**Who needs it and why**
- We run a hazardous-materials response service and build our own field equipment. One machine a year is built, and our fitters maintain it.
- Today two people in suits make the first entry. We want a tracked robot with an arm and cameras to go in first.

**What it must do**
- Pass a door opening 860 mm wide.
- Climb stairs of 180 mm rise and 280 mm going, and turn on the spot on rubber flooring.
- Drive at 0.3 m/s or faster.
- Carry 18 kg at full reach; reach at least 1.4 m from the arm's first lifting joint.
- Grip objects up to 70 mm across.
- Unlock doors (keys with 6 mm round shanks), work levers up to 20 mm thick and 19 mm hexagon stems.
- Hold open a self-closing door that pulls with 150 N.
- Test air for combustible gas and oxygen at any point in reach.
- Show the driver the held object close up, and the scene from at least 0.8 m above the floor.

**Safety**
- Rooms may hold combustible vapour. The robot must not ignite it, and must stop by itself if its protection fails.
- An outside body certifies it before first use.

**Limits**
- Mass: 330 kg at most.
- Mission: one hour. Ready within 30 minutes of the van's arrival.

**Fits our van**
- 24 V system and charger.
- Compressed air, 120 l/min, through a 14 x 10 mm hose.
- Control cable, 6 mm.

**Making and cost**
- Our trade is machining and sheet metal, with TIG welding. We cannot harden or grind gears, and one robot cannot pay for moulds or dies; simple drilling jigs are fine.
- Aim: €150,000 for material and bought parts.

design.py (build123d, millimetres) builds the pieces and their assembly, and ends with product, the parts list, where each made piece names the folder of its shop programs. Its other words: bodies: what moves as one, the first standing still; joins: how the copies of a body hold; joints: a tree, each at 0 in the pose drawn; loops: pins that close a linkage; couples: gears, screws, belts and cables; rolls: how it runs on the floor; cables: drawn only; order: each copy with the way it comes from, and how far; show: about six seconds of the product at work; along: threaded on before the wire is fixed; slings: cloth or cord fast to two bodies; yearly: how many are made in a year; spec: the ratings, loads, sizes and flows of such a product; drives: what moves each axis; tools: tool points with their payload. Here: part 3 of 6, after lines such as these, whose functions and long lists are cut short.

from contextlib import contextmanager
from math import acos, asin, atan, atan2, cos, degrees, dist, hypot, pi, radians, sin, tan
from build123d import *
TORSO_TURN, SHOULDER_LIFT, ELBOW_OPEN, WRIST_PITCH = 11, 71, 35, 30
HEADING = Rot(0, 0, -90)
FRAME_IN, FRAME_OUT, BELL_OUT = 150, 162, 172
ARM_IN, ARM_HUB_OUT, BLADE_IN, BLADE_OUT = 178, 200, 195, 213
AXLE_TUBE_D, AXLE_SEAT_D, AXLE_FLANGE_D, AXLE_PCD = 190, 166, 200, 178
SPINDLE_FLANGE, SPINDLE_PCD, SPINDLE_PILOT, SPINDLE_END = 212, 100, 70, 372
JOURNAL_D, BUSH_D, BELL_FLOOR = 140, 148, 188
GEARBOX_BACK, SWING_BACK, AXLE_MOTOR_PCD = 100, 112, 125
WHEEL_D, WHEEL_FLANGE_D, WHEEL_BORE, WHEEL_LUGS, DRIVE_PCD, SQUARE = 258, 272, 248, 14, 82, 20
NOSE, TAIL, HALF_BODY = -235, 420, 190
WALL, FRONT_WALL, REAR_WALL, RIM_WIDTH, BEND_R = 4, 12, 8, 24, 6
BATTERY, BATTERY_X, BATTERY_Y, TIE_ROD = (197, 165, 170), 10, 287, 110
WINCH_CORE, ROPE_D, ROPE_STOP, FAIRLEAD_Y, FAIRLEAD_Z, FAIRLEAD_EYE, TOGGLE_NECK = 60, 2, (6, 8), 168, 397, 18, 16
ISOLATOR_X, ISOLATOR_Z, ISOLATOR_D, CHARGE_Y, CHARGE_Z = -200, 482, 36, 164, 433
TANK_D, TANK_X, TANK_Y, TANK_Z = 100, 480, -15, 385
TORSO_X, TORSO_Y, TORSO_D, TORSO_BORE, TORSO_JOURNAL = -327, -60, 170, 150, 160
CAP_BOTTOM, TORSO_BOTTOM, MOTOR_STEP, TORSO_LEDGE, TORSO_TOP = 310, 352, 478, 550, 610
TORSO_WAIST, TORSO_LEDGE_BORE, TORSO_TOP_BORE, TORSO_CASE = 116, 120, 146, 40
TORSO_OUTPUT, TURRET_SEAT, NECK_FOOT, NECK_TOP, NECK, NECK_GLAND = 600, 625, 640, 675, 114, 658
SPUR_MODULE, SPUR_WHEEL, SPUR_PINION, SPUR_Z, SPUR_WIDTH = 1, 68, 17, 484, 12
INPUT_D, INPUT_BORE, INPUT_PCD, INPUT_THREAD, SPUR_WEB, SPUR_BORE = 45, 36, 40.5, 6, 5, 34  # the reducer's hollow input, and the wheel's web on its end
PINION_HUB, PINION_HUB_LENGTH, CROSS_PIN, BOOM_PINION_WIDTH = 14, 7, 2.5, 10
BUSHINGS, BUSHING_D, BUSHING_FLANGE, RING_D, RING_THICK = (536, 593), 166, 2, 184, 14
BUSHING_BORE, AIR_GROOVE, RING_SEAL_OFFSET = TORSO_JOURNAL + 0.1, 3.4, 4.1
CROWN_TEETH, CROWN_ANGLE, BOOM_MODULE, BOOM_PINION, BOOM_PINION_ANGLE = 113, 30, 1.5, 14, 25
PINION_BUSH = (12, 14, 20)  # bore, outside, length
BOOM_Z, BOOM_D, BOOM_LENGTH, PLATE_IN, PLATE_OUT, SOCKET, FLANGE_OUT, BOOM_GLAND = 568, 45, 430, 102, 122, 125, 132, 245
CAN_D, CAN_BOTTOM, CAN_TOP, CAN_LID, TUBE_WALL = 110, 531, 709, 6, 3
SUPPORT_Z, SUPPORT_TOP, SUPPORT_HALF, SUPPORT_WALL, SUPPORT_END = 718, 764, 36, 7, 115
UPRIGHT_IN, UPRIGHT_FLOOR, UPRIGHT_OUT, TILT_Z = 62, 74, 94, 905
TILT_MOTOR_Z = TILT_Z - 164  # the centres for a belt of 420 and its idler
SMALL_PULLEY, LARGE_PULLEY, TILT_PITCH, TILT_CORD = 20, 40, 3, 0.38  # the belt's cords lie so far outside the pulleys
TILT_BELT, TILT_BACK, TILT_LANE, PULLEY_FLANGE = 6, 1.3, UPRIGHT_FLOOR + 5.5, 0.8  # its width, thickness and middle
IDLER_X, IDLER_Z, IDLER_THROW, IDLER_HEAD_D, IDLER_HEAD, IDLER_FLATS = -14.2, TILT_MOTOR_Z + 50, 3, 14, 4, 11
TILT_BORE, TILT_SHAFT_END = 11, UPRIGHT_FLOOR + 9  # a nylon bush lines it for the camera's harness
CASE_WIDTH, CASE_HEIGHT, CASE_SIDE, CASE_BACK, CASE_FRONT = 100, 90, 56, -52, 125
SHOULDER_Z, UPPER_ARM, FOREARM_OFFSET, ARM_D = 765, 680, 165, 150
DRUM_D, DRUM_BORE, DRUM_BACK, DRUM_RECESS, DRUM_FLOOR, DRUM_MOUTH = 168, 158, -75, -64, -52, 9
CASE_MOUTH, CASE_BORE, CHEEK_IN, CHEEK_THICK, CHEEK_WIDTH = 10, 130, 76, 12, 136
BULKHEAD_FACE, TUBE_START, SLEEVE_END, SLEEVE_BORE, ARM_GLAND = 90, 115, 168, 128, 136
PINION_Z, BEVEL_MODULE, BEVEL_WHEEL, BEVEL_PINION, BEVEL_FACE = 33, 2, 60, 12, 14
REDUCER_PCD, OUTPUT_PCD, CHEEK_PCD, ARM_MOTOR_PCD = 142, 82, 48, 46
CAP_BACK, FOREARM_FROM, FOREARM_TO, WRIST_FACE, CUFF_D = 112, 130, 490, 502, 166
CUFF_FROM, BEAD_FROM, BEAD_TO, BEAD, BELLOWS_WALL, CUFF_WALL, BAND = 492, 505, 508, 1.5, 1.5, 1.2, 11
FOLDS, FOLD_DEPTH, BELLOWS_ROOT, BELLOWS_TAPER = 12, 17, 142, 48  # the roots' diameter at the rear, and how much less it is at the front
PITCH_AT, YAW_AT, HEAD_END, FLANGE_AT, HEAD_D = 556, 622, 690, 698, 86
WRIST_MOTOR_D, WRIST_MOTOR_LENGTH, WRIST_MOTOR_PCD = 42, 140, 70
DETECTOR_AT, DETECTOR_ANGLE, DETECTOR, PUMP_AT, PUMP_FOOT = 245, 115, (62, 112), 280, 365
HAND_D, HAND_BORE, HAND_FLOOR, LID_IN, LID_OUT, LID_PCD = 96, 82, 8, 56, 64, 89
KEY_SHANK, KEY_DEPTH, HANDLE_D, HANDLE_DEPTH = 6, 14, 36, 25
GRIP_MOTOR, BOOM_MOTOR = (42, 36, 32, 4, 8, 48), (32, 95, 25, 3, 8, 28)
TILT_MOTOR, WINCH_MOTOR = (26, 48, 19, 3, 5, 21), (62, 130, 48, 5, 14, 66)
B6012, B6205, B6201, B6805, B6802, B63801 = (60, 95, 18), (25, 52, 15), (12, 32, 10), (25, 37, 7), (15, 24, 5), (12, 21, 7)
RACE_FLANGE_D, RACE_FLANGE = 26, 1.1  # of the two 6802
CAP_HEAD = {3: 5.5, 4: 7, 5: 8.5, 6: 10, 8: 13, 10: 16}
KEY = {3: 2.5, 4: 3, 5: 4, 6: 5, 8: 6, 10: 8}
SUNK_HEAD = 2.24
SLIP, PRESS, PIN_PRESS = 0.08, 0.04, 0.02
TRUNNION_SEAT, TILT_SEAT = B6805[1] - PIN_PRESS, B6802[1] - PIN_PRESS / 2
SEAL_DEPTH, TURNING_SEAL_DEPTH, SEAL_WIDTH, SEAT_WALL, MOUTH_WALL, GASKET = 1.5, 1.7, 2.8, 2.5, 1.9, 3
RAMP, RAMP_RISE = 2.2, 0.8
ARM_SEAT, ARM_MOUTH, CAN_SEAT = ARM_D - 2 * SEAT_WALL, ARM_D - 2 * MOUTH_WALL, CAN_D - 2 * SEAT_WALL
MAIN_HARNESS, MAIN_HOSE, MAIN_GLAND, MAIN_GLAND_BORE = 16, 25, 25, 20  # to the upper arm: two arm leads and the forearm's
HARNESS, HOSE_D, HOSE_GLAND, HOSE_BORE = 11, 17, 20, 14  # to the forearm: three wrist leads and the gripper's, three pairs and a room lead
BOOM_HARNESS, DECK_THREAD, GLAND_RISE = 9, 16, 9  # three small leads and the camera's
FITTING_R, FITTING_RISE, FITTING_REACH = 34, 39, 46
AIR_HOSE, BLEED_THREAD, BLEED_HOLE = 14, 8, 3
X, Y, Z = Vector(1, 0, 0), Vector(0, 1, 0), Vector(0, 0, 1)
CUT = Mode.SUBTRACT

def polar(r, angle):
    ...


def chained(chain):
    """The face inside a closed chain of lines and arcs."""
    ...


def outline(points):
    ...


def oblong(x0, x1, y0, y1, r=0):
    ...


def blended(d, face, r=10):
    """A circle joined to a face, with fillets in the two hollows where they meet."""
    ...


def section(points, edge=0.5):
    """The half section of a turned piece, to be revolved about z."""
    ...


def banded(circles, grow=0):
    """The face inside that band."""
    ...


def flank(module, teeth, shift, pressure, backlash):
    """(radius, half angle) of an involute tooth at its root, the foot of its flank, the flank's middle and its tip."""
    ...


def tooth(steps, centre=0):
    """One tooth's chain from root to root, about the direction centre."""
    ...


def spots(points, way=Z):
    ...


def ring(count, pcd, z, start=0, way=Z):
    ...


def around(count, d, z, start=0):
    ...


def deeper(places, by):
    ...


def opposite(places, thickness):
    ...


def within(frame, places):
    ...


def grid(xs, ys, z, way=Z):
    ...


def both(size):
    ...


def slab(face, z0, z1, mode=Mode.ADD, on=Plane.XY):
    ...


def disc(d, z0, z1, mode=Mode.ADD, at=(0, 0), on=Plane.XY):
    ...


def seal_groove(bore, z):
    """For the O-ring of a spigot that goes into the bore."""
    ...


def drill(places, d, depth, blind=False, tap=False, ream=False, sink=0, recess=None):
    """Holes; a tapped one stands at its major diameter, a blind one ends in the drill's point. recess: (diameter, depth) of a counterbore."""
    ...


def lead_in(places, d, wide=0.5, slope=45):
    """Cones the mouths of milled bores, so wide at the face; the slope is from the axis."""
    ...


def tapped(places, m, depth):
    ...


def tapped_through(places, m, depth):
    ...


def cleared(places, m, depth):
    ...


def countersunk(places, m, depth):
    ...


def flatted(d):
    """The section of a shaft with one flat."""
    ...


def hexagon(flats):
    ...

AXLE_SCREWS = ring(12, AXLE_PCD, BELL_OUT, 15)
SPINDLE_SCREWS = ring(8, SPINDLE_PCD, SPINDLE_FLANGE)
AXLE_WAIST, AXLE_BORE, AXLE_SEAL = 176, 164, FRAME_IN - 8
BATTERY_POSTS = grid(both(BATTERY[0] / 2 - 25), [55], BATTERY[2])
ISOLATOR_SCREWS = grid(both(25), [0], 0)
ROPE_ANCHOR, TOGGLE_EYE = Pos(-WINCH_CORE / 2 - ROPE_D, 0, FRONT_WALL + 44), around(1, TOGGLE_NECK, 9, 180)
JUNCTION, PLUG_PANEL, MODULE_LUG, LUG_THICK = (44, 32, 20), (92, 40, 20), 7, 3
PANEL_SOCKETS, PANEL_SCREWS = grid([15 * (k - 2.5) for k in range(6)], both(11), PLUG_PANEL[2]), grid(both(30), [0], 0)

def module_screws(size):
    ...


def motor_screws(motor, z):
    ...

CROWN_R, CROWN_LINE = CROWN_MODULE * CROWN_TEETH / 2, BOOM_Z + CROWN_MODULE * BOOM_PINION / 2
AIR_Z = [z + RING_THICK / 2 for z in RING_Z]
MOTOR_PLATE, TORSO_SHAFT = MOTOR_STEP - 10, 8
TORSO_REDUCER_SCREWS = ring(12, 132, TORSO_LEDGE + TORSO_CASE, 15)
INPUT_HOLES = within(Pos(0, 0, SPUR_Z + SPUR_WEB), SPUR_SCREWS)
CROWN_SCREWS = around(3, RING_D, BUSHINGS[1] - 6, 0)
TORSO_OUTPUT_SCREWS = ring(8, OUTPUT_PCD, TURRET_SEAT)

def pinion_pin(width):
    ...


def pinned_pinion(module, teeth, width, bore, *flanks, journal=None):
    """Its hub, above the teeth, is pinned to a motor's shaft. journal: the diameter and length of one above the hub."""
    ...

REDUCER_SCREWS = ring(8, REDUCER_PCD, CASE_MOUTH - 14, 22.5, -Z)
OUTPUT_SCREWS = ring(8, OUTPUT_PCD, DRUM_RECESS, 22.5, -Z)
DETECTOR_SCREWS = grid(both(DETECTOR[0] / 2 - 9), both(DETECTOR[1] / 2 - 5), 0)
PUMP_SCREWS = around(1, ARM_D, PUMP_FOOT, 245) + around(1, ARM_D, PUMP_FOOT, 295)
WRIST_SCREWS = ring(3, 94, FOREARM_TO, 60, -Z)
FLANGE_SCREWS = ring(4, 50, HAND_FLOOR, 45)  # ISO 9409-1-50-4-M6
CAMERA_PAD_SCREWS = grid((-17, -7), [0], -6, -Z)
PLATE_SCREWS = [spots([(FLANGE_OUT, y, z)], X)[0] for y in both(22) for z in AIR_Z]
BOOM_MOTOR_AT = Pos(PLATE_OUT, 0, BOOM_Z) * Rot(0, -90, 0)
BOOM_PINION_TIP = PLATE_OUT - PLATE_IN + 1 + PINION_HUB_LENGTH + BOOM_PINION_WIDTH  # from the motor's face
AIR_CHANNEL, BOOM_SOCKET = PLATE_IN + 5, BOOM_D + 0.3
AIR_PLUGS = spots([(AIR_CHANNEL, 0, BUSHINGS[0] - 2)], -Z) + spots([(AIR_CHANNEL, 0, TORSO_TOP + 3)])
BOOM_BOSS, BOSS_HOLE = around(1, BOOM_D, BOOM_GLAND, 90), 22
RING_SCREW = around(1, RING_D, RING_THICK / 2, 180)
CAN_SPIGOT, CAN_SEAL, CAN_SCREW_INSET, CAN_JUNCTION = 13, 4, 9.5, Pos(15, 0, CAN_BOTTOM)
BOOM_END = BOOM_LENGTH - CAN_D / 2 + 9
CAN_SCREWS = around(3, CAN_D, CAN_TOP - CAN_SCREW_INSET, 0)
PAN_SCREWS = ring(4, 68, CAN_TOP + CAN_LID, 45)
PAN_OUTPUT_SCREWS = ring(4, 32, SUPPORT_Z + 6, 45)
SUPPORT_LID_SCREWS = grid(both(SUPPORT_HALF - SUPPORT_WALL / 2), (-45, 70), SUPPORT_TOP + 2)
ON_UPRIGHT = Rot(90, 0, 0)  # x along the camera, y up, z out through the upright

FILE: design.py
UPRIGHT_SCREWS = grid(both(21), (TILT_MOTOR_Z - 12, TILT_MOTOR_Z + 12), UPRIGHT_FLOOR)
UPRIGHT_COVER_SCREWS = grid(both(SUPPORT_HALF - SUPPORT_WALL / 2), (SUPPORT_Z + 12, (SUPPORT_Z + TILT_Z) / 2, TILT_Z), UPRIGHT_OUT + 2)
UPRIGHT_PASSAGE = (21.5, TILT_MOTOR_Z)
IDLER_AT, IDLER_TOP = Pos(IDLER_X, IDLER_Z), TILT_LANE + B63801[2] / 2
IDLER_SCREW = spots([(0, IDLER_THROW, IDLER_TOP + IDLER_HEAD)])
TILT_FLANGE_SCREWS = ring(3, 34, CASE_SIDE + 4, 90)
CASE_SCREWS = [spots([(x, side * CASE_HEIGHT / 2, CASE_SIDE - CASE_WIDTH / 2)], Y * side)[0] for x in (CASE_BACK + 5, CASE_FRONT - 5) for side in both(1)]
CASE_AXIS = CASE_SIDE - CASE_WIDTH / 2
CAMERA_SCREWS = grid((45, 95), [-CASE_HEIGHT / 2], CASE_AXIS, -Y)
CASE_LAMP = spots([(-15, CASE_HEIGHT / 2, CASE_AXIS - 15)], Y)
CASE_PORT, CASE_BLEED = spots([(25, 18, -2)], -Z), spots([(-25, -18, 4)])


def make_ring_bushing():
    """Fabric phenolic, which grows with heat as aluminium does, and so keeps its press and its play; it is pressed in wet with sealant.
    Air passes one hole; a screw stands in the other and keeps it there. Its ramp leads it over the two O-rings, and both holes are deburred for them."""
    bore, seat, thick = BUSHING_BORE, BUSHING_D + 2 * PRESS, BUSHING_FLANGE + RING_THICK
    with BuildPart() as bushing:
        revolve(section([(bore + 2 * RAMP_RISE, 0), (RING_D, 0), (RING_D, BUSHING_FLANGE), (seat, BUSHING_FLANGE), (seat, thick), (bore, thick), (bore, RAMP)]), Axis.Z)
        drill(around(2, BUSHING_D + 2 * PRESS, BUSHING_FLANGE + RING_THICK / 2), 4.2, 4)
    return bushing.part


def make_boom_ring():
    with BuildPart() as boom_ring:
        slab(blended(RING_D, oblong(0, PLATE_IN, -33, 33)), 0, RING_THICK)
        disc(BUSHING_D, 0, RING_THICK, CUT)
        lead_in(opposite([Pos()], 0), BUSHING_D)
        tapped(grid([PLATE_IN], both(22), RING_THICK / 2, X), 6, 14)
        drill(spots([(PLATE_IN, 0, RING_THICK / 2)], X), 4, PLATE_IN - BUSHING_D / 2 + 1)
        tapped_through(RING_SCREW, 4, 10)
    return boom_ring.part


CROWN_TIP, CROWN_ROOT, CROWN_INSIDE = round(CROWN_LINE - 1.5, 1), round(CROWN_LINE + 2, 1), round(2 * CROWN_R - 5)


def crown_teeth():
    """Radial grooves in the ring's underside, on whose straight flanks the pinion's involutes roll as on a rack, with 0.15 of backlash or more."""
    half = (CROWN_ROOT - CROWN_TIP + 0.2) * tan(radians(CROWN_ANGLE))
    vee = Solid.extrude(Plane.YZ.offset(CROWN_INSIDE / 2 - 1) * outline([(-half, CROWN_TIP - 0.2), (half, CROWN_TIP - 0.2), (0, CROWN_ROOT)]), X * 9)
    add([vee.moved(Rot(0, 0, 360 * k / CROWN_TEETH)) for k in range(CROWN_TEETH)], mode=CUT)


def make_toothed_ring():
    with BuildPart() as crown:
        revolve(section([(CROWN_INSIDE, CROWN_TIP, 0), (RING_D, CROWN_TIP, 0), (RING_D, BUSHINGS[1]), (TORSO_JOURNAL, BUSHINGS[1]),
                         (TORSO_JOURNAL, CROWN_ROOT + 0.3), (CROWN_INSIDE, CROWN_ROOT + 0.3)]), Axis.Z)
        crown_teeth()
        countersunk(CROWN_SCREWS, 4, 13)
    return crown.part


def make_boom_pinion():
    """Its journal runs in a bush in the boom plate, which takes the teeth's force off the motor's shaft."""
    bore, _, length = PINION_BUSH
    return pinned_pinion(BOOM_MODULE, BOOM_PINION, BOOM_PINION_WIDTH, BOOM_MOTOR[4], BOOM_PINION_ANGLE, 0.1, journal=(bore - 0.03, length))


def plate_outline():
    return oblong(-33, 33, AIR_PLUGS[0].position.Z, AIR_PLUGS[1].position.Z, 4)


def make_boom_plate():
    thick = PLATE_OUT - PLATE_IN
    with BuildPart() as plate:
        slab(plate_outline(), PLATE_IN, PLATE_OUT, on=Plane.YZ)
        cleared(deeper(PLATE_SCREWS, FLANGE_OUT - PLATE_OUT), 6, thick)
        drill([BOOM_MOTOR_AT * Pos(0, 0, thick)], PINION_BUSH[1], thick, ream=True, sink=PINION_BUSH[1] + 1)
        countersunk(within(BOOM_MOTOR_AT, motor_screws(BOOM_MOTOR, thick)), 3, thick)
        for plug, mouth, way in zip(AIR_PLUGS, AIR_Z, both(1)):  # air goes from each ring to the inside of the boom
            outlet = BOOM_Z + 18 * way
            drill([plug], 3, abs(outlet - plug.position.Z) + 1.5, blind=True)
            tapped_through([plug], 4, 5)
            drill(spots([(PLATE_IN, 0, mouth)], -X), 3, AIR_CHANNEL - PLATE_IN)
            drill(spots([(PLATE_OUT, 0, outlet)], X), 2.5, PLATE_OUT - AIR_CHANNEL)
    return plate.part


def make_boom_flange():
    """The boom is welded into its socket."""
    with BuildPart() as flange:
        slab(plate_outline(), PLATE_OUT, FLANGE_OUT, on=Plane.YZ)
        disc(BOOM_D - 2 * TUBE_WALL, PLATE_OUT, SOCKET, CUT, (0, BOOM_Z), Plane.YZ)
        disc(BOOM_SOCKET, SOCKET, FLANGE_OUT, CUT, (0, BOOM_Z), Plane.YZ)
        cleared(PLATE_SCREWS, 6, FLANGE_OUT - PLATE_OUT)
    return flange.part


def make_boom_tube():
    """Built along z, with x down."""
    with BuildPart() as boom:
        disc(BOOM_D, SOCKET, BOOM_END)
        disc(BOOM_D - 2 * TUBE_WALL, SOCKET, BOOM_END, CUT)
        drill(BOOM_BOSS, BOSS_HOLE, 7)
    return boom.part


def make_gland_boss():
    with BuildPart() as boss:
        revolve(section([(0, -5), (BOSS_HOLE - 0.2, -5), (BOSS_HOLE - 0.2, 0), (28, 0), (28, 4), (0, 4)]), Axis.Z)
        tapped_through([Pos(0, 0, 4)], DECK_THREAD, 9)
    return boss.part


def make_pan_can():
    """Only its top, far from both welds, is bored for a spigot and its O-ring."""
    bore, seat = CAN_D - 2 * TUBE_WALL, CAN_TOP - CAN_SPIGOT - 0.5
    with BuildPart() as can:
        revolve(section([(bore, CAN_BOTTOM), (CAN_D, CAN_BOTTOM), (CAN_D, CAN_TOP), (CAN_SEAT + 2 * RAMP_RISE, CAN_TOP), (CAN_SEAT, CAN_TOP - RAMP),
                         (CAN_SEAT, seat), (bore, seat)]), Axis.Z)
        disc(BOOM_D + 0.2, -CAN_D, 0, CUT, (0, BOOM_Z), Plane.YZ)
        countersunk(CAN_SCREWS, 3, 4)
    return can.part


def make_can_bottom():
    """It is TIG welded to the can, gas-tight, before the boom is; a loose pilot centres it."""
    pilot, low, rim = CAN_D - 2 * TUBE_WALL - 0.5, CAN_BOTTOM - CAN_LID, CAN_BOTTOM + 3
    with BuildPart() as lid:
        revolve(section([(0, low), (CAN_D, low, 2), (CAN_D, CAN_BOTTOM), (pilot, CAN_BOTTOM), (pilot, rim), (90, rim),
                         (90, CAN_BOTTOM), (0, CAN_BOTTOM)]), Axis.Z)
        tapped_through([CAN_JUNCTION], 4, CAN_LID)
    return lid.part


def make_can_top():
    spigot, top, rim = CAN_SEAT - SLIP, CAN_TOP + CAN_LID, CAN_TOP - CAN_SPIGOT
    with BuildPart() as lid:
        revolve(section([(46, CAN_TOP), (88, CAN_TOP), (88, rim), (spigot, rim), (spigot, CAN_TOP), (CAN_D, CAN_TOP), (CAN_D, top), (46, top)]), Axis.Z)
        seal_groove(CAN_SEAT, CAN_TOP - CAN_SEAL)
        tapped_through(deeper(CAN_SCREWS, SEAT_WALL), 3, 9)
        countersunk(PAN_SCREWS, 4, CAN_LID)
    return lid.part


def support_plan(inset=0):
    half = SUPPORT_HALF - inset
    return outline([(-half, -UPRIGHT_IN + inset * 1.5, inset), (half, -UPRIGHT_IN + inset * 1.5, inset), (half, SUPPORT_END - inset, half - 1), (-half, SUPPORT_END - inset, half - 1)])


def make_support_base():
    floor = SUPPORT_Z + 6
    with BuildPart() as base:
        slab(support_plan(), SUPPORT_Z, SUPPORT_TOP)
        slab(support_plan(SUPPORT_WALL), floor, SUPPORT_TOP, CUT)
        drill(spots([(0, 0, floor)]), 16, 6)
        countersunk(PAN_OUTPUT_SCREWS, 4, 6)
        tapped(deeper(SUPPORT_LID_SCREWS, 2), 3, 9)
        tapped_through(within(ON_UPRIGHT, deeper(UPRIGHT_SCREWS, UPRIGHT_FLOOR - UPRIGHT_IN)), 4, 11)
        drill(within(ON_UPRIGHT, spots([(0, TILT_MOTOR_Z, UPRIGHT_IN)])), TILT_MOTOR[0] + 1, 12)
        drill(within(ON_UPRIGHT, spots([(*UPRIGHT_PASSAGE, UPRIGHT_IN)])), 9, 17)
    return base.part


def make_support_lid():
    with BuildPart() as lid:
        slab(support_plan(), SUPPORT_TOP, SUPPORT_TOP + 2)
        cleared(SUPPORT_LID_SCREWS, 3, 2)
    return lid.part


def upright_side(inset=0):
    half, low = SUPPORT_HALF - inset, SUPPORT_Z + inset
    corner = min(inset, 5.1)
    return banded([(corner - half, low + corner, corner), (half - corner, low + corner, corner), (0, TILT_Z, half)])


def make_upright():
    thick = UPRIGHT_FLOOR - UPRIGHT_IN
    with BuildPart() as upright:
        slab(upright_side(), UPRIGHT_IN, UPRIGHT_OUT)
        slab(upright_side(SUPPORT_WALL), UPRIGHT_FLOOR, UPRIGHT_OUT, CUT)
        disc(TILT_SEAT, UPRIGHT_IN, UPRIGHT_FLOOR, CUT, (0, TILT_Z))
        for z in UPRIGHT_IN, UPRIGHT_FLOOR - RACE_FLANGE:  # for the flanges of the two bearings
            disc(RACE_FLANGE_D + 1, z, z + RACE_FLANGE, CUT, (0, TILT_Z))
        lead_in(spots([(0, TILT_Z, UPRIGHT_IN + RACE_FLANGE)], -Z) + [Pos(0, TILT_Z, UPRIGHT_FLOOR - RACE_FLANGE)], TILT_SEAT, 0.3)
        cleared(UPRIGHT_SCREWS, 4, thick)
        drill(spots([(*UPRIGHT_PASSAGE, UPRIGHT_FLOOR)]), 9, thick)
        drill(spots([(0, TILT_MOTOR_Z, UPRIGHT_FLOOR)]), TILT_MOTOR[4] + 1, thick)
        countersunk(within(Pos(0, TILT_MOTOR_Z), motor_screws(TILT_MOTOR, UPRIGHT_FLOOR)), 3, thick)
        tapped(deeper(UPRIGHT_COVER_SCREWS, 2), 3, 9)
        tapped(within(IDLER_AT, deeper(IDLER_SCREW, IDLER_TOP + IDLER_HEAD - UPRIGHT_FLOOR)), 3, 8.5)
    return upright.part


def make_idler_eccentric():
    """A spanner turns it about its screw, which then clamps it: the idler moves 3 mm each way, and takes up 1.7 mm of belt."""
    head, top = IDLER_HEAD_D, IDLER_TOP + IDLER_HEAD
    with BuildPart() as bush:
        revolve(section([(0, UPRIGHT_FLOOR), (B63801[0] + PIN_PRESS / 2, UPRIGHT_FLOOR), (B63801[0] + PIN_PRESS / 2, IDLER_TOP), (head, IDLER_TOP), (head, top), (0, top)], 0.3), Axis.Z)
        for side in both(1):
            slab(oblong(side * IDLER_FLATS / 2, side * head, *both(head)), IDLER_TOP + 1, top, CUT)
        cleared(IDLER_SCREW, 3, top - UPRIGHT_FLOOR)
    return bush.part


def make_upright_cover():
    with BuildPart() as cover:
        slab(upright_side(), UPRIGHT_OUT, UPRIGHT_OUT + 2)
        cleared(UPRIGHT_COVER_SCREWS, 3, 2)
    return cover.part


def make_tilt_shaft():
    journal, bore, end = B6802[0], TILT_BORE, TILT_SHAFT_END
    with BuildPart() as shaft:
        revolve(section([(bore, CASE_SIDE), (44, CASE_SIDE), (44, CASE_SIDE + 4), (17.8, CASE_SIDE + 4), (17.8, UPRIGHT_IN), (journal, UPRIGHT_IN),
                         (journal, end), (bore, end)]), Axis.Z)
        countersunk(TILT_FLANGE_SCREWS, 3, 4)
    return shaft.part


def make_camera_case():
    """On the tilt axis: x along the view, y up."""
    with BuildPart() as case:
        for inset, mode in ((0, Mode.ADD), (TUBE_WALL, CUT)):
            slab(oblong(inset - CASE_HEIGHT / 2, CASE_HEIGHT / 2 - inset, CASE_SIDE - CASE_WIDTH + inset, CASE_SIDE - inset, 6 - inset), CASE_BACK, CASE_FRONT, mode, Plane.YZ)
        drill(spots([(0, 0, CASE_SIDE)]), TILT_BORE, TUBE_WALL)
        tapped_through(deeper(TILT_FLANGE_SCREWS, 4), 3, TUBE_WALL)
        cleared(CASE_LAMP, 8, TUBE_WALL)
        cleared(CAMERA_SCREWS, 4, TUBE_WALL)
        countersunk(CASE_SCREWS, 3, TUBE_WALL)
    return case.part


def case_end(window):
    """Its plug points along -z."""
    inset = TUBE_WALL + 0.4
    with BuildPart() as end:
        slab(oblong(*both(CASE_WIDTH / 2), *both(CASE_HEIGHT / 2), 6), 0, 4)
        slab(oblong(*both(CASE_WIDTH / 2 - inset), *both(CASE_HEIGHT / 2 - inset), 3), -10, 0)
        slab(oblong(*both(CASE_WIDTH / 2 - 10), *both(CASE_HEIGHT / 2 - 11), 8), -10, -2, CUT)
        tapped_through([spots([(0, side * (CASE_HEIGHT / 2 - inset), -5)], Y * side)[0] for side in both(1)], 3, 8)
        if window:
            disc(50, -2, 4, CUT)
            disc(60.4, 1, 4, CUT)
        else:
            tapped_through(CASE_PORT, 8, 6)
            tapped_through(CASE_BLEED, BLEED_THREAD, 6)
    return end.part


def make_case_front():
    return case_end(True)


def make_case_back():
    return case_end(False)


# Standard parts


def make_cap_screw(m, length):
    with BuildPart() as screw:
        revolve(section([(0, -length), (m, -length, -0.1 * m), (m, 0), (CAP_HEAD[m], 0, 0), (CAP_HEAD[m], m, -0.08 * m), (0, m)]), Axis.Z)
        slab(hexagon(KEY[m]), 0.45 * m, m, CUT)
    return screw.part


def make_sunk_screw(m, length):
    with BuildPart() as screw:
        revolve(section([(0, -length), (m, -length, -0.1 * m), (m, (1 - SUNK_HEAD) * m / 2), (SUNK_HEAD * m, 0), (0, 0)], 0), Axis.Z)
        slab(hexagon(0.62 * m), -0.44 * m, 0, CUT)
    return screw.part


def make_button_screw(m, length):
    with BuildPart() as screw:
        revolve(section([(0, -length), (m, -length, -0.1 * m), (m, 0), (1.9 * m, 0), (1.9 * m, 0.1 * m), (1.3 * m, 0.55 * m, 0.6 * m), (0, 0.55 * m)], 0), Axis.Z)
        slab(hexagon(0.62 * m), 0.15 * m, 0.55 * m, CUT)
    return screw.part


def make_set_screw(m, length):
    with BuildPart() as screw:
        revolve(section([(0, -length), (m, -length, -0.1 * m), (m, 0), (0, 0)], 0), Axis.Z)
        slab(hexagon(m / 2), -0.4 * length, 0, CUT)
    return screw.part


def make_hex_bolt(m, length):
    with BuildPart() as bolt:
        revolve(section([(0, -length), (m, -length, -0.06 * m), (m, 0), (0, 0)], 0), Axis.Z)
        slab(hexagon(1.6 * m), 0, 0.64 * m)
    return bolt.part


def make_round(d, z0, z1, bore=0):
    """A pin, rod, washer, bush, band or pane."""
    with BuildPart() as part:
        disc(d, z0, z1)
        if bore:
            disc(bore, z0, z1, CUT)
    return part.part


def make_hex(flats, z0, z1, bore):
    """A nut or spacer."""
    with BuildPart() as nut:
        slab(hexagon(flats), z0, z1)
        disc(bore, z0, z1, CUT)
    return nut.part


def make_race(size, inner):
    bore, outside, width = size
    split = bore + 0.32 * (outside - bore)
    small, large, corner = (bore, split, width / 20) if inner else (split + 0.1, outside, 0.3)
    with BuildPart() as race:
        revolve(section([(small, 0, -corner), (large, 0), (large, width), (small, width, -corner)], 0.3), Axis.Z)
    return race.part


def make_flanged_race():
    with BuildPart() as race:
        add(make_race(B6802, False))
        add(make_round(RACE_FLANGE_D, 0, RACE_FLANGE, B6802[1] - 1))
    return race.part


def make_o_ring(bore):
    with BuildPart() as seal:
        Torus(bore / 2 + 1, 1)
    return seal.part


def make_gland(m, bore):
    with BuildPart() as gland:
        revolve(section([(bore, -8), (m, -8), (m, 5.5), (m + 5, 5.5), (m + 5, m + GLAND_RISE, min(3, (m + 4 - bore) / 2)), (bore, m + GLAND_RISE)], 0), Axis.Z)
        slab(hexagon(m + 3) - Face(Wire.make_circle(bore / 2)), 0, 3.5)
    return gland.part


def make_hose_elbow():
    """A swept fitting that swivels on its thread; its mouth points along x."""
    bore, knee = Face(Wire.make_circle(HOSE_BORE / 2)), FITTING_RISE - FITTING_R
    wall, nut = (Face(Wire.make_circle(d / 2)) - bore for d in (HOSE_GLAND, HOSE_GLAND + 5))
    with BuildPart() as fitting:
        slab(wall, -8, knee)
        slab(hexagon(HOSE_GLAND + 3) - bore, 0, 3.5)
        revolve(Pos(0, 0, knee) * wall, Axis((FITTING_R, 0, knee), Y), 90)
        slab(Pos(0, FITTING_RISE) * nut, FITTING_R, FITTING_REACH, on=Plane.YZ)
    return fitting.part


def make_blanking_plug(m):
    with BuildPart() as plug:
        disc(m, -6, 0)
        slab(hexagon(8), -4, 0, CUT)
    return plug.part


def make_eye_bolt():
    """DIN 580 M8; the line passes along x."""
    with BuildPart() as bolt:
        revolve(section([(0, -13), (8, -13), (8, 0), (20, 0), (20, 6), (0, 6)]), Axis.Z)
        add(Solid.make_torus(14, 4).moved(Pos(0, 0, FAIRLEAD_EYE) * Rot(0, 90, 0)))
    return bolt.part


def make_winch_line():
    x, _, face = ROPE_ANCHOR.position
    with BuildPart() as line:
        add(make_round(WINCH_CORE + 3 * ROPE_D, FRONT_WALL + 7, FRONT_WALL + 39, WINCH_CORE))
        disc(ROPE_D - 0.1, face - 6, face, at=(x, 0))
        disc(ROPE_STOP[0], face, face + ROPE_STOP[1], at=(x, 0))
    return line.part


def make_lock_nut():
    with BuildPart() as nut:
        revolve(section([(B6012[0], 0), (70, 0), (70, 1), (80, 1), (80, 11), (B6012[0], 11)], 0), Axis.Z)
        for k in range(4):
            slab(Rot(0, 0, 90 * k) * oblong(37, 41, -3.5, 3.5), 0, 11, CUT)
    return nut.part

# Bought drives. A motor's face is z = 0, and its shaft points along z

AXLE_SERVO, ARM_SERVO = (110, 60, 90, 22), (60, 100, 52, 25)  # diameter and length of the motor, and of its brake
ENCODER_D, ENCODER_LENGTH, TAIL_SHAFT = 50, 14, 8
AXLE_MOTOR_SCREWS = ring(4, AXLE_MOTOR_PCD, -8, 45, -Z)
AXLE_SHAFT, AXLE_SHAFT_LENGTH = 14, 30
PINION_BACK, PINION_FRONT, PINION_BEARING = 74, 46, BULKHEAD_FACE - B6201[2]  # from the joint's axis
PINION_BORE, PINION_SCREW = 10, around(1, 20, 6 - PINION_BACK)


def make_stator(servo, flanged):
    d, length, *_ = servo
    with BuildPart() as case:
        disc(d, -length, 0)
        if flanged:
            disc(AXLE_MOTOR_PCD + 15, -8, 0)
            cleared(AXLE_MOTOR_SCREWS, 8, 8)
        else:
            tapped_through(ring(4, ARM_MOTOR_PCD, 0, 45), 5, 12)
        disc(0.55 * d, 10 - length, -14, CUT)
        disc((AXLE_SHAFT if flanged else B6201[0]) + 0.05, -14, 0, CUT)
        disc(TAIL_SHAFT + 0.05, -length, 0, CUT)
    return case.part


def make_rotor(servo, journal, journal_end, tip, tip_end):
    d, length, _, brake = servo
    with BuildPart() as rotor:
        disc(TAIL_SHAFT, 4 - length - brake - ENCODER_LENGTH, -20)
        disc(0.55 * d - 1, 10.1 - length, -14.1)
        disc(journal, -15, journal_end)
        slab(tip, journal_end, tip_end)
    return rotor.part


def make_torso_rotor():
    seat = SPUR_Z - MOTOR_PLATE
    with BuildPart() as rotor:
        add(make_rotor(ARM_SERVO, B6201[0], seat, Face(Wire.make_circle((TORSO_SHAFT - 0.01) / 2)), seat + SPUR_WIDTH + PINION_HUB_LENGTH))
        drill(pinion_pin(seat + SPUR_WIDTH), CROSS_PIN, PINION_HUB)
    return rotor.part


def make_brake(servo):
    _, length, d, thick = servo
    return make_round(d, -length - thick, -length, TAIL_SHAFT + 0.2)


def make_encoder(servo, through=False):
    """A through bore lets an anvil stand on the shaft's tail."""
    back = -servo[1] - servo[3]
    with BuildPart() as encoder:
        disc(ENCODER_D, back - ENCODER_LENGTH, back)
        disc(TAIL_SHAFT + 0.2, back - ENCODER_LENGTH + (0 if through else 3), back, CUT)
    return encoder.part


def make_input_sleeve(length):
    with BuildPart() as sleeve:
        disc(30, 2, length)
        slab(flatted(AXLE_SHAFT), 2, AXLE_SHAFT_LENGTH + 1, CUT)
    return sleeve.part


def make_track_gearbox():
    with BuildPart() as case:
        disc(115, GEARBOX_BACK, BELL_FLOOR)
        disc(AXLE_MOTOR_PCD + 15, GEARBOX_BACK, GEARBOX_BACK + 16)
        disc(30.05, GEARBOX_BACK, BELL_FLOOR, CUT)
        disc(60.05, BELL_FLOOR - 30, BELL_FLOOR, CUT)
        tapped_through(deeper(SPINDLE_SCREWS, SPINDLE_FLANGE - BELL_FLOOR), 10, 20)
        tapped_through(within(Pos(0, 0, GEARBOX_BACK + 8), AXLE_MOTOR_SCREWS), 8, 16)
    return case.part


def make_track_output():
    with BuildPart() as output:
        disc(60, BELL_FLOOR - 29.9, BELL_FLOOR + 4)
        slab(oblong(*both(SQUARE / 2 + 0.1), *both(SQUARE / 2 + 0.1)), BELL_FLOOR - 22, BELL_FLOOR + 4, CUT)
    return output.part


def make_swing_reducer():
    spigot, mouth = AXLE_SEAT_D - SLIP, FRAME_IN - 14
    with BuildPart() as case:
        revolve(section([(30.05, SWING_BACK), (150, SWING_BACK), (150, mouth), (spigot, mouth), (spigot, FRAME_OUT), (AXLE_FLANGE_D, FRAME_OUT),
                         (AXLE_FLANGE_D, BELL_OUT), (130.05, BELL_OUT), (130.05, FRAME_IN), (30.05, FRAME_IN)]), Axis.Z)
        seal_groove(AXLE_SEAT_D, AXLE_SEAL)
        countersunk(AXLE_SCREWS, 6, BELL_OUT - FRAME_OUT)
        tapped_through(within(Pos(0, 0, SWING_BACK + 8), AXLE_MOTOR_SCREWS), 8, 16)
    return case.part


def make_swing_output():
    with BuildPart() as output:
        disc(130, FRAME_IN + 0.1, ARM_IN)
        disc(SPINDLE_PILOT - SLIP, ARM_IN, ARM_IN + 6)
        tapped_through(deeper(SPINDLE_SCREWS, SPINDLE_FLANGE - ARM_IN), 10, 20)
    return output.part


def make_torso_reducer():
    body, pilot, outside, top, floor = 112, TORSO_LEDGE_BORE - SLIP, 142, TORSO_LEDGE + TORSO_CASE, TORSO_OUTPUT - 26
    with BuildPart() as case:
        revolve(section([(45.05, SPUR_Z + 20), (body, SPUR_Z + 20), (body, TORSO_LEDGE - 3), (pilot, TORSO_LEDGE - 3), (pilot, TORSO_LEDGE), (outside, TORSO_LEDGE),
                         (outside, top), (104.05, top), (104.05, floor), (45.05, floor)]), Axis.Z)
        cleared(TORSO_REDUCER_SCREWS, 5, TORSO_CASE)
    return case.part


def make_torso_input():
    end, top = SPUR_Z + SPUR_WEB, TORSO_OUTPUT - 26.5
    with BuildPart() as sleeve:
        revolve(section([(INPUT_BORE, end), (INPUT_D, end), (INPUT_D, top), (INPUT_BORE, top)], 0.3), Axis.Z)
        tapped_through(INPUT_HOLES, 3, INPUT_THREAD)
    return sleeve.part


def make_torso_output():
    with BuildPart() as output:
        disc(104, TORSO_OUTPUT - 25.9, TORSO_OUTPUT)
        disc(36, TORSO_OUTPUT - 26, TORSO_OUTPUT, CUT)
        tapped_through(deeper(TORSO_OUTPUT_SCREWS, TURRET_SEAT - TORSO_OUTPUT), 8, 18)
    return output.part


def make_pitch_reducer():
    pilot = CASE_BORE - SLIP
    with BuildPart() as case:
        revolve(section([(100.05, DRUM_FLOOR + 5), (126, DRUM_FLOOR + 5), (126, CASE_MOUTH - 14), (DRUM_BORE - 2, CASE_MOUTH - 14), (DRUM_BORE - 2, CASE_MOUTH),
                         (pilot, CASE_MOUTH), (pilot, CASE_MOUTH + 2), (20.05, CASE_MOUTH + 2), (20.05, DRUM_FLOOR + 22), (100.05, DRUM_FLOOR + 22)]), Axis.Z)
        cleared(REDUCER_SCREWS, 6, 14)
    return case.part


def make_pitch_output():
    with BuildPart() as output:
        disc(100, DRUM_FLOOR, DRUM_FLOOR + 21.9)
        disc(32 - SLIP, DRUM_FLOOR - 3, DRUM_FLOOR)
        tapped_through(deeper(OUTPUT_SCREWS, DRUM_FLOOR - DRUM_RECESS), 8, 17)
    return output.part


def make_pitch_input():
    with BuildPart() as shaft:
        disc(20, DRUM_FLOOR + 22.5, CASE_MOUTH + 3)
        slab(flatted(16), CASE_MOUTH + 3, PINION_Z - 3)
        tapped_through(spots([(0, 0, PINION_Z - 3)]), 8, 16)
    return shaft.part


def make_bevel(teeth, mate, shift, body, bore, phase=0):
    """A straight bevel gear whose cone's apex is the origin; it lies toward -z. body: its hub, as points of a half section."""
    cone = atan(teeth / mate)
    outer = BEVEL_MODULE * hypot(teeth, mate) / 2
    steps, inner = flank(BEVEL_MODULE, teeth / cos(cone), shift, 20, 0.15), 1 - BEVEL_FACE / outer
    back_cone = Plane(origin=(0, 0, -outer / cos(cone)), x_dir=(cos(cone), 0, sin(cone)), z_dir=(-sin(cone), 0, cos(cone)))
    steps[0] = (steps[0][0] - 0.6, steps[0][1])
    heel = (back_cone * chained(tooth(steps))).outer_wire()
    one = Solid.make_loft([heel, scale(heel, inner, about=(0, 0, 0)).wire()], True)
    root = back_cone.from_local_coords((steps[0][0] + 0.6, 0, 0))
    with BuildPart() as wheel:
        revolve(section([*body, (2 * root.X, root.Z), (2 * root.X * inner, root.Z * inner), (0, root.Z * inner)], 0), Axis.Z)
        add([one.moved(Rot(0, 0, 360 * (k + phase) / teeth)) for k in range(teeth)])
        bore()
    return wheel.part


def make_bevel_wheel():
    back = CASE_MOUTH + 3 - PINION_Z

    def hub():
        disc(30, back, -3)
        slab(flatted(16), back, 0, CUT)

    return make_bevel(BEVEL_WHEEL, BEVEL_PINION, -0.35, [(0, back), (112, back)], hub, 0.5)


def make_bevel_pinion():
    def bore():
        slab(flatted(PINION_BORE + 0.02), -PINION_BEARING, -PINION_FRONT + 5, CUT)
        tapped_through(PINION_SCREW, 4, 7)

    return make_bevel(BEVEL_PINION, BEVEL_WHEEL, 0.35, [(0, -PINION_BACK), (19, -PINION_BACK)], bore)


def make_gear_motor(motor):
    d, length, _, m, shaft, _ = motor
    with BuildPart() as case:
        disc(d, -length, 0)
        disc(shaft + 0.05, -20, 0, CUT)
        tapped_through(motor_screws(motor, 0), m, 2.5 * m)
    return case.part


def make_motor_shaft(motor, flat=0):
    *_, shaft, length = motor
    with BuildPart() as output:
        disc(shaft, -19.9, length - flat)
        if flat:
            slab(flatted(shaft), length - flat, length)
    return output.part


def make_boom_motor_shaft():
    *_, shaft, length = BOOM_MOTOR
    with BuildPart() as output:
        disc(shaft - 0.03, -19.9, length)
        drill(pinion_pin(BOOM_PINION_TIP - BOOM_PINION_WIDTH - PINION_HUB_LENGTH), CROSS_PIN, PINION_HUB)
    return output.part


def make_pan_actuator():
    with BuildPart() as case:
        disc(80, CAN_TOP - 55, CAN_TOP)
        disc(44.05, CAN_TOP - 45, CAN_TOP, CUT)
        disc(18, CAN_TOP - 55, CAN_TOP, CUT)
        tapped_through(deeper(PAN_SCREWS, CAN_LID), 4, 10)
    return case.part


def make_pan_output():
    with BuildPart() as output:
        disc(44, CAN_TOP - 44.9, SUPPORT_Z)
        disc(16, CAN_TOP - 45, SUPPORT_Z, CUT)
        tapped_through(deeper(PAN_OUTPUT_SCREWS, 6), 4, 10)
    return output.part


def pulley_r(teeth):
    return teeth * TILT_PITCH / (2 * pi) - TILT_CORD


def pulley_screw(teeth):
    """Its set screw lies sunk below the teeth, on the side toward the other pulley."""
    return around(1, 2 * pulley_r(teeth), TILT_LANE, 90 if teeth == SMALL_PULLEY else 270)


def make_pulley(teeth, bore):
    r, low, high = pulley_r(teeth), TILT_LANE - TILT_BELT / 2 - 0.5, TILT_LANE + TILT_BELT / 2 + 0.5
    with BuildPart() as pulley:
        disc(2 * r, low, high)
        add([Solid.make_cylinder(0.85, high - low).moved(Pos(*polar(r - 0.3, 360 * k / teeth), low)) for k in range(teeth)], mode=CUT)
        for z in low - PULLEY_FLANGE, high:
            disc(2 * r + 4.5, z, z + PULLEY_FLANGE)
        disc(bore + 2.8, UPRIGHT_FLOOR + (bore < 10) * 0.5, low)
        disc(bore + 0.03, UPRIGHT_FLOOR, high + PULLEY_FLANGE, CUT)
        drill(pulley_screw(teeth), 4, r)
    return pulley.part


def make_cable_bush(d, length, bore):
    """Its shank is pressed into a hole of the diameter d."""
    with BuildPart() as bush:
        revolve(section([(bore, -length), (d + PRESS, -length, 0), (d + PRESS, 0), (d + 4, 0, 0), (d + 4, 2), (bore, 2)]), Axis.Z)
    return bush.part


TILT_BAND = [(0, TILT_MOTOR_Z, pulley_r(SMALL_PULLEY)), (0, TILT_Z, pulley_r(LARGE_PULLEY)), (IDLER_X, IDLER_Z, -B63801[1] / 2 - TILT_BACK)]


def make_tilt_belt():
    with BuildPart() as belt:
        slab(banded(TILT_BAND, TILT_BACK) - banded(TILT_BAND), TILT_LANE - TILT_BELT / 2, TILT_LANE + TILT_BELT / 2)
    return belt.part


# The bought wrist, along the forearm: pitch about y, then yaw about x, then roll

KNUCKLE, FORK_IN, FORK_OUT, WRIST_PIN, WRIST_WAY = 26, 30, 44, 20, 24
PITCH_PLANE, YAW_PLANE = Plane.ZX, Plane.YZ


def make_wrist_base():
    with BuildPart() as base:
        disc(112, WRIST_FACE, WRIST_FACE + 14)
        for side in both(1):
            slab(banded([(PITCH_AT, 0, KNUCKLE), (WRIST_FACE + 2, KNUCKLE + 4, 0), (WRIST_FACE + 2, -KNUCKLE - 4, 0)]), *sorted((side * FORK_IN, side * FORK_OUT)), on=PITCH_PLANE)
        disc(WRIST_PIN + 0.05, -FORK_OUT, FORK_OUT, CUT, (PITCH_AT, 0), PITCH_PLANE)
        disc(20, WRIST_FACE, WRIST_FACE + 14, CUT)
        tapped_through(deeper(WRIST_SCREWS, WRIST_FACE - FOREARM_TO), 8, 14)
    return base.part


def make_wrist_link():
    """Its cable way opens in a fan at each knuckle, in which lead and hose bend freely through 90 degrees each way."""
    side = [(KNUCKLE + 7, WRIST_WAY / 2), (KNUCKLE - 4, WRIST_WAY / 2 + 3), (KNUCKLE - 14, KNUCKLE + 1), (-KNUCKLE - 1, KNUCKLE + 1)]
    fan = side + [(along, -across) for along, across in side[::-1]]
    with BuildPart() as knuckle:
        disc(2 * KNUCKLE, *both(FORK_IN - 0.1), at=(PITCH_AT, 0), on=PITCH_PLANE)
        disc(WRIST_PIN, *both(FORK_OUT), at=(PITCH_AT, 0), on=PITCH_PLANE)
        slab(oblong(*both(KNUCKLE - 1), *both(KNUCKLE - 1)), PITCH_AT, YAW_AT)
        disc(2 * KNUCKLE, *both(KNUCKLE), at=(0, YAW_AT), on=YAW_PLANE)
        disc(WRIST_PIN, *both(KNUCKLE + 12), at=(0, YAW_AT), on=YAW_PLANE)
        disc(WRIST_WAY, PITCH_AT - KNUCKLE, YAW_AT + KNUCKLE, CUT)
        slab(outline([(PITCH_AT + along, across) for along, across in fan]), *both(10), CUT, PITCH_PLANE)
        slab(outline([(across, YAW_AT - along) for along, across in fan]), *both(10), CUT, YAW_PLANE)
    return knuckle.part


def make_wrist_head():
    back, bead = YAW_AT + KNUCKLE + 6, HEAD_D + 2 * BEAD
    with BuildPart() as head:
        revolve(section([(WRIST_WAY, back, 8), (72, back), (72, HEAD_END - 18), (bead, HEAD_END - 18), (bead, HEAD_END - 16), (HEAD_D, HEAD_END - 16),
                         (HEAD_D, HEAD_END), (50.05, HEAD_END), (50.05, HEAD_END - 24), (WRIST_WAY, HEAD_END - 24)]), Axis.Z)
        for side in both(1):
            slab(banded([(0, YAW_AT, 22), (22, back + 8, 0), (-22, back + 8, 0)]), *sorted((side * (KNUCKLE + 0.1), side * (KNUCKLE + 11))), on=YAW_PLANE)
        disc(WRIST_PIN + 0.05, *both(FORK_OUT), CUT, (0, YAW_AT), YAW_PLANE)
    return head.part


def make_wrist_flange():
    with BuildPart() as flange:
        revolve(section([(16, HEAD_END - 23.9), (50, HEAD_END - 23.9), (50, HEAD_END + 0.1), (63, HEAD_END + 0.1), (63, FLANGE_AT), (31.5, FLANGE_AT),
                         (31.5, FLANGE_AT - 4), (16, FLANGE_AT - 4)], 0), Axis.Z)
        tapped_through(within(Pos(0, 0, FLANGE_AT - HAND_FLOOR), FLANGE_SCREWS), 6, FLANGE_AT - HEAD_END - 0.1)
    return flange.part


def make_wrist_motor():
    """Gearhead, motor, brake and encoder."""
    d, back = WRIST_MOTOR_D, -WRIST_MOTOR_LENGTH
    with BuildPart() as motor:
        revolve(section([(0, back), (d - 8, back), (d - 8, back + 14), (d - 2, back + 14), (d - 2, -52), (d, -52), (d, 0), (0, 0)]), Axis.Z)
    return motor.part


PITCHED = Pos(0, 0, PITCH_AT) * Rot(0, -WRIST_PITCH, 0) * Pos(0, 0, -PITCH_AT)


def make_bellows_cuff():
    """The bellows' rear end, which stays with the forearm."""
    return make_round(CUFF_D + 2 * CUFF_WALL, CUFF_FROM, BEAD_FROM - BEAD, CUFF_D)


def make_bellows():
    """Its folds hold 420 mm of cloth from bead to bead, almost twice as much as the outside of the sharpest bend takes."""
    start, knee, end = Vector(0, 0, BEAD_TO), Vector(0, 0, PITCH_AT + 15), (PITCHED * Pos(0, 0, HEAD_END - 20)).position
    rings = [(Pos(0, 0, z), CUFF_D + 2 * bead, wall) for z, bead, wall in
             ((BEAD_FROM - BEAD, 0, CUFF_WALL), (BEAD_FROM, BEAD, BELLOWS_WALL), (BEAD_TO, BEAD, BELLOWS_WALL))]
    for k in range(1, 2 * FOLDS):
        t = k / (2 * FOLDS)
        centre = start * (1 - t) ** 2 + knee * 2 * t * (1 - t) + end * t**2
        rings.append((Pos(centre) * Rot(0, -WRIST_PITCH * t, 0), BELLOWS_ROOT - BELLOWS_TAPER * t**4 + 2 * FOLD_DEPTH * (k % 2), BELLOWS_WALL))
    rings += [(PITCHED * Pos(0, 0, HEAD_END - z), HEAD_D + 2 * bead, wall) for z, bead, wall in
              ((20, BEAD, BELLOWS_WALL), (16, BEAD, BELLOWS_WALL), (14, 0, CUFF_WALL), (1, 0, CUFF_WALL))]
    with BuildPart() as bellows:
        for walls, mode in ((2, Mode.ADD), (0, CUT)):
            add(Solid.make_loft([place * Wire.make_circle((d + walls * wall) / 2) for place, d, wall in rings], True), mode=mode)
    return bellows.part


def make_band_clamp(cuff_d, start):
    """A band round a cuff of the bellows, drawn tight by a worm screw in its housing."""
    bore, end = cuff_d + 2 * CUFF_WALL, start + BAND
    worm = (bore / 2 + 3.5, (start + end) / 2)
    with BuildPart() as clamp:
        disc(bore + 1.2, start, end)
        slab(oblong(-7, 7, bore / 2 - 2, bore / 2 + 6.5), start + 2, end - 2)
        disc(5, 7, 12, at=worm, on=Plane.YZ)
        disc(bore, start, end, CUT)
    return clamp.part


# Other bought units


def make_module(size):
    """A boxed electronic unit with two lugs, and its sockets on top."""
    length, width, height = size
    with BuildPart() as module:
        slab(oblong(*both(length / 2), *both(width / 2), 2), 0, height)
        slab(oblong(*both(length / 2 + 2 * MODULE_LUG - 2), *both(min(width / 2 - 2, 20)), 2), 0, LUG_THICK)
        slab(oblong(*both(length / 2 - 8), -6, 6), height, height + 8)
        cleared(module_screws(size), 4, LUG_THICK)
    return module.part


def make_junction(hung):
    length, width, height = JUNCTION
    with BuildPart() as block:
        slab(oblong(*both(length / 2), *both(width / 2), 2), 2 * hung, height)
        if hung:
            disc(7, 0, 2)
            tapped_through(spots([(0, 0, 0)], -Z), 4, 12)
        else:
            cleared([Pos(0, 0, height)], 4, height)
    return block.part


def make_plug_panel():
    """A socket for each of the arm's leads."""
    length, width, height = PLUG_PANEL
    with BuildPart() as panel:
        slab(oblong(*both(length / 2), *both(width / 2), 2), 0, height)
        drill(PANEL_SOCKETS, 12, 2)
        cleared(deeper(PANEL_SCREWS, -height), 4, height)
    return panel.part


def make_transducer():
    """It stands inside its room and reads the room's air, at the port in its side, against the air outside, which comes in through its stem."""
    with BuildPart() as sensor:
        disc(8, -6, 0)
        slab(hexagon(14), 0, 7)
        disc(15, 7, 30)
        disc(3, -6, 8, CUT)
        drill(around(1, 15, 18), 3, 5)
    return sensor.part


def make_relief_valve():
    """The purge air lifts its poppet, which is not drawn, and leaves by six screened holes."""
    with BuildPart() as valve:
        revolve(section([(18, -FRONT_WALL), (MAIN_GLAND, -FRONT_WALL), (MAIN_GLAND, 0), (32, 0), (32, 26, 3), (0, 26), (0, 20), (18, 20)]), Axis.Z)
        slab(hexagon(32.5) - Face(Wire.make_circle(15)), 0, 6)
        drill(around(6, 32, 14), 7, 8)
    return valve.part


def make_bleed_valve():
    """The purge air lifts its poppet, which is not drawn, and leaves by one screened metering hole."""
    with BuildPart() as valve:
        revolve(section([(4.5, -7), (BLEED_THREAD, -7), (BLEED_THREAD, 0), (12, 0), (12, 16, 2), (0, 16), (0, 12), (4.5, 12)], 0.3), Axis.Z)
        slab(hexagon(13) - Face(Wire.make_circle(5)), 0, 5)
        drill(around(1, 12, 9), BLEED_HOLE, 5)
    return valve.part


def make_isolator():
    """Its origin is on the wall's outside."""
    with BuildPart() as switch:
        slab(oblong(*both(30), *both(21), 4), -WALL - 28, -WALL)
        disc(ISOLATOR_D, -WALL, 2)
        slab(Rot(0, 0, 60) * oblong(*both(16), *both(6), 5), 2, 24)
        tapped_through(deeper(ISOLATOR_SCREWS, WALL), 4, 10)
    return switch.part


def make_charge_socket():
    """With its cap on."""
    with BuildPart() as socket:
        revolve(section([(0, -26), (16, -26), (16, -FRONT_WALL), (HOSE_GLAND, -FRONT_WALL), (HOSE_GLAND, 3), (24, 3), (24, 24, 3), (0, 24)]), Axis.Z)
        slab(hexagon(24), 0, 4)
    return socket.part


def make_battery():
    length, width, height = BATTERY
    with BuildPart() as battery:
        slab(oblong(*both(length / 2), *both(width / 2), 5), 0, height)
        for post in BATTERY_POSTS:
            disc(16, height, height + 6, at=(post.position.X, post.position.Y))
    return battery.part


def make_stop_button():
    with BuildPart() as button:
        revolve(section([(0, -28), (15, -28), (15, -14), (DECK_THREAD, -14), (DECK_THREAD, 0), (24, 0), (24, 5), (18, 5), (18, 13), (29, 13), (29, 24, 9), (0, 24)], 0), Axis.Z)
    return button.part


def make_tank():
    with BuildPart() as tank:
        revolve(section([(0, -130), (TANK_D, -130, 25), (TANK_D, 160, 35), (26, 160), (26, 195), (0, 195)], 0), Axis.Z)
    return tank.part


def make_tank_clamp():
    """On the rear wall, z rearward from the tank's axis."""
    wall = TAIL - TANK_X
    with BuildPart() as clamp:
        slab(oblong(-11, 11, -46, 46), wall, wall + 10)
        disc(TANK_D + 5, -11, 11, on=Plane.YZ)
        disc(TANK_D, -11, 11, CUT, on=Plane.YZ)
        tapped_through(grid([0], both(36), wall, -Z), 6, 10)
    return clamp.part


def make_regulator():
    """On the rear wall: y up, z rearward."""
    with BuildPart() as regulator:
        add(Solid.revolve(section([(0, -18), (110, -18, 16), (110, 18, 16), (0, 18)], 0), 360, Axis.Z).moved(Pos(0, 0, 68) * Rot(90, 0, 0)))
        disc(18, -52, 0, at=(68, 0), on=Plane.ZX)
        disc(12, 120, 145)  # the nipple for shop air
        slab(oblong(-22, 22, -10, 10), 0, 24)
        tapped_through(grid(both(14), [0], 0, -Z), 6, 12)
    return regulator.part


def make_detector():
    width, length = DETECTOR
    with BuildPart() as detector:
        slab(oblong(*both(width / 2), *both(length / 2), 8), 0, 3)
        slab(oblong(*both(width / 2 - 8.5), *both(length / 2 - 10.5), 6), -40, 0)
        disc(18, -48, -40, at=(0, 25))  # the sensor's head
        slab(oblong(-16, 16, 12, 42, 2), 2, 3, CUT)  # display
        for y in (-38, -24, -10):
            for x in both(10):
                disc(10, 3, 4.5, at=(x, y))  # keys
        drill(grid((-8, 0, 8), [4], 3), 3, 5)  # the sample's exhaust
        cleared(deeper(DETECTOR_SCREWS, -3), 3, 3)
    return detector.part


def make_sensor_sleeve():
    """Rubber, stretched over the sensor's head."""
    with BuildPart() as sleeve:
        revolve(section([(4, -58), (24, -58), (24, -40), (17, -40), (17, -51), (4, -51, 0)]), Axis.Z)
    return sleeve.part


def make_pump():
    """It hangs on a saddle inside the forearm."""
    bore = ARM_D - 2 * TUBE_WALL - 0.18
    with BuildPart() as pump:
        slab(oblong(*both(14), -69, -42, 3), PUMP_AT - 8, PUMP_AT + 48)
        slab(oblong(*both(10), -70, -64), PUMP_AT + 48, PUMP_FOOT)
        revolve(Rot(0, 0, 238) * section([(bore - 20, PUMP_FOOT - 7), (bore, PUMP_FOOT - 7), (bore, PUMP_FOOT + 7), (bore - 20, PUMP_FOOT + 7)]), Axis.Z, 64)
        tapped_through(deeper(PUMP_SCREWS, TUBE_WALL), 4, 11)
    return pump.part


def make_hose_fitting(through):
    with BuildPart() as fitting:
        disc(5, -8 if through else -5, 0)
        slab(hexagon(8), 0, 3)
        disc(4, -14 if through else 0, 9)
        disc(2, -14, 9, CUT)
    return fitting.part


def make_wrist_camera():
    with BuildPart() as camera:
        slab(oblong(-22, 22, -13, 13, 2), 0, 26)
        disc(22, -38, -22, at=(0, 13), on=Plane.YZ)
        tapped_through(deeper(CAMERA_PAD_SCREWS, 6), 3, 8)
    return camera.part


def make_main_camera():
    floor = TUBE_WALL - CASE_HEIGHT / 2
    with BuildPart() as camera:
        slab(oblong(25, 105, floor, 28, 2), CASE_AXIS - 28, CASE_AXIS + 28)
        disc(46, 105, CASE_FRONT - 4, at=(0, CASE_AXIS), on=Plane.YZ)
        tapped_through(deeper(CAMERA_SCREWS, TUBE_WALL), 4, 9)
    return camera.part


def make_camera_lamp():
    with BuildPart() as lamp:
        revolve(section([(0, -9), (8, -9), (8, 0), (20, 0), (20, 10), (48, 10, 4), (48, 62, 8), (0, 62)], 0), Axis.Z)
    return lamp.part


def make_door_key():
    with BuildPart() as key:
        disc(KEY_SHANK, -KEY_DEPTH, 3)
        slab(outline([(-3, 3), (3, 3), (4, 8), (4, 30), (0, 34), (-4, 27), (-2, 23), (-4, 19), (-2, 15), (-4, 11)]), -1, 1, on=Plane.XZ)
    return key.part


# Where each copy stands, which body it moves with, and the order of assembly

placed, bodies, joins, joints, couples, drives, loops, fasteners = {}, {"chassis": []}, [], [], [], [], [], {}
building = [[]]
SCREWS = {"Cap screw": ("ISO4762", make_cap_screw), "Sunk screw": ("ISO10642", make_sunk_screw), "Button screw": ("ISO7380", make_button_screw),
          "Set screw": ("ISO4026", make_set_screw), "Hex bolt": ("ISO4017", make_hex_bolt)}


def point(frame, *at):
    return [round(v, 3) for v in (frame * Pos(*at)).position]


def direction(frame, way=Z):
    return [round(v, 6) for v in (HEADING * frame * Pos(way)).position - (HEADING * frame).position]


def enter(piece, body, at):
    placed.setdefault(piece, []).append(at)
    bodies.setdefault(body, []).append(f"{piece}-{len(placed[piece])}")
    return bodies[body][-1]


def put(piece, body, at, way=Z, travel=150, **how):
    """One copy, which comes in from way, a direction of its own."""
    return unit([(piece, body, at)], way, travel, **how)[0]


def unit(parts, way=Z, travel=150, **how):
    """Several copies in one step."""
    names = [enter(*part) for part in parts]
    building[-1].append({"put": names, **(how or {"from": direction(parts[0][2], way), "travel": travel})})
    return names
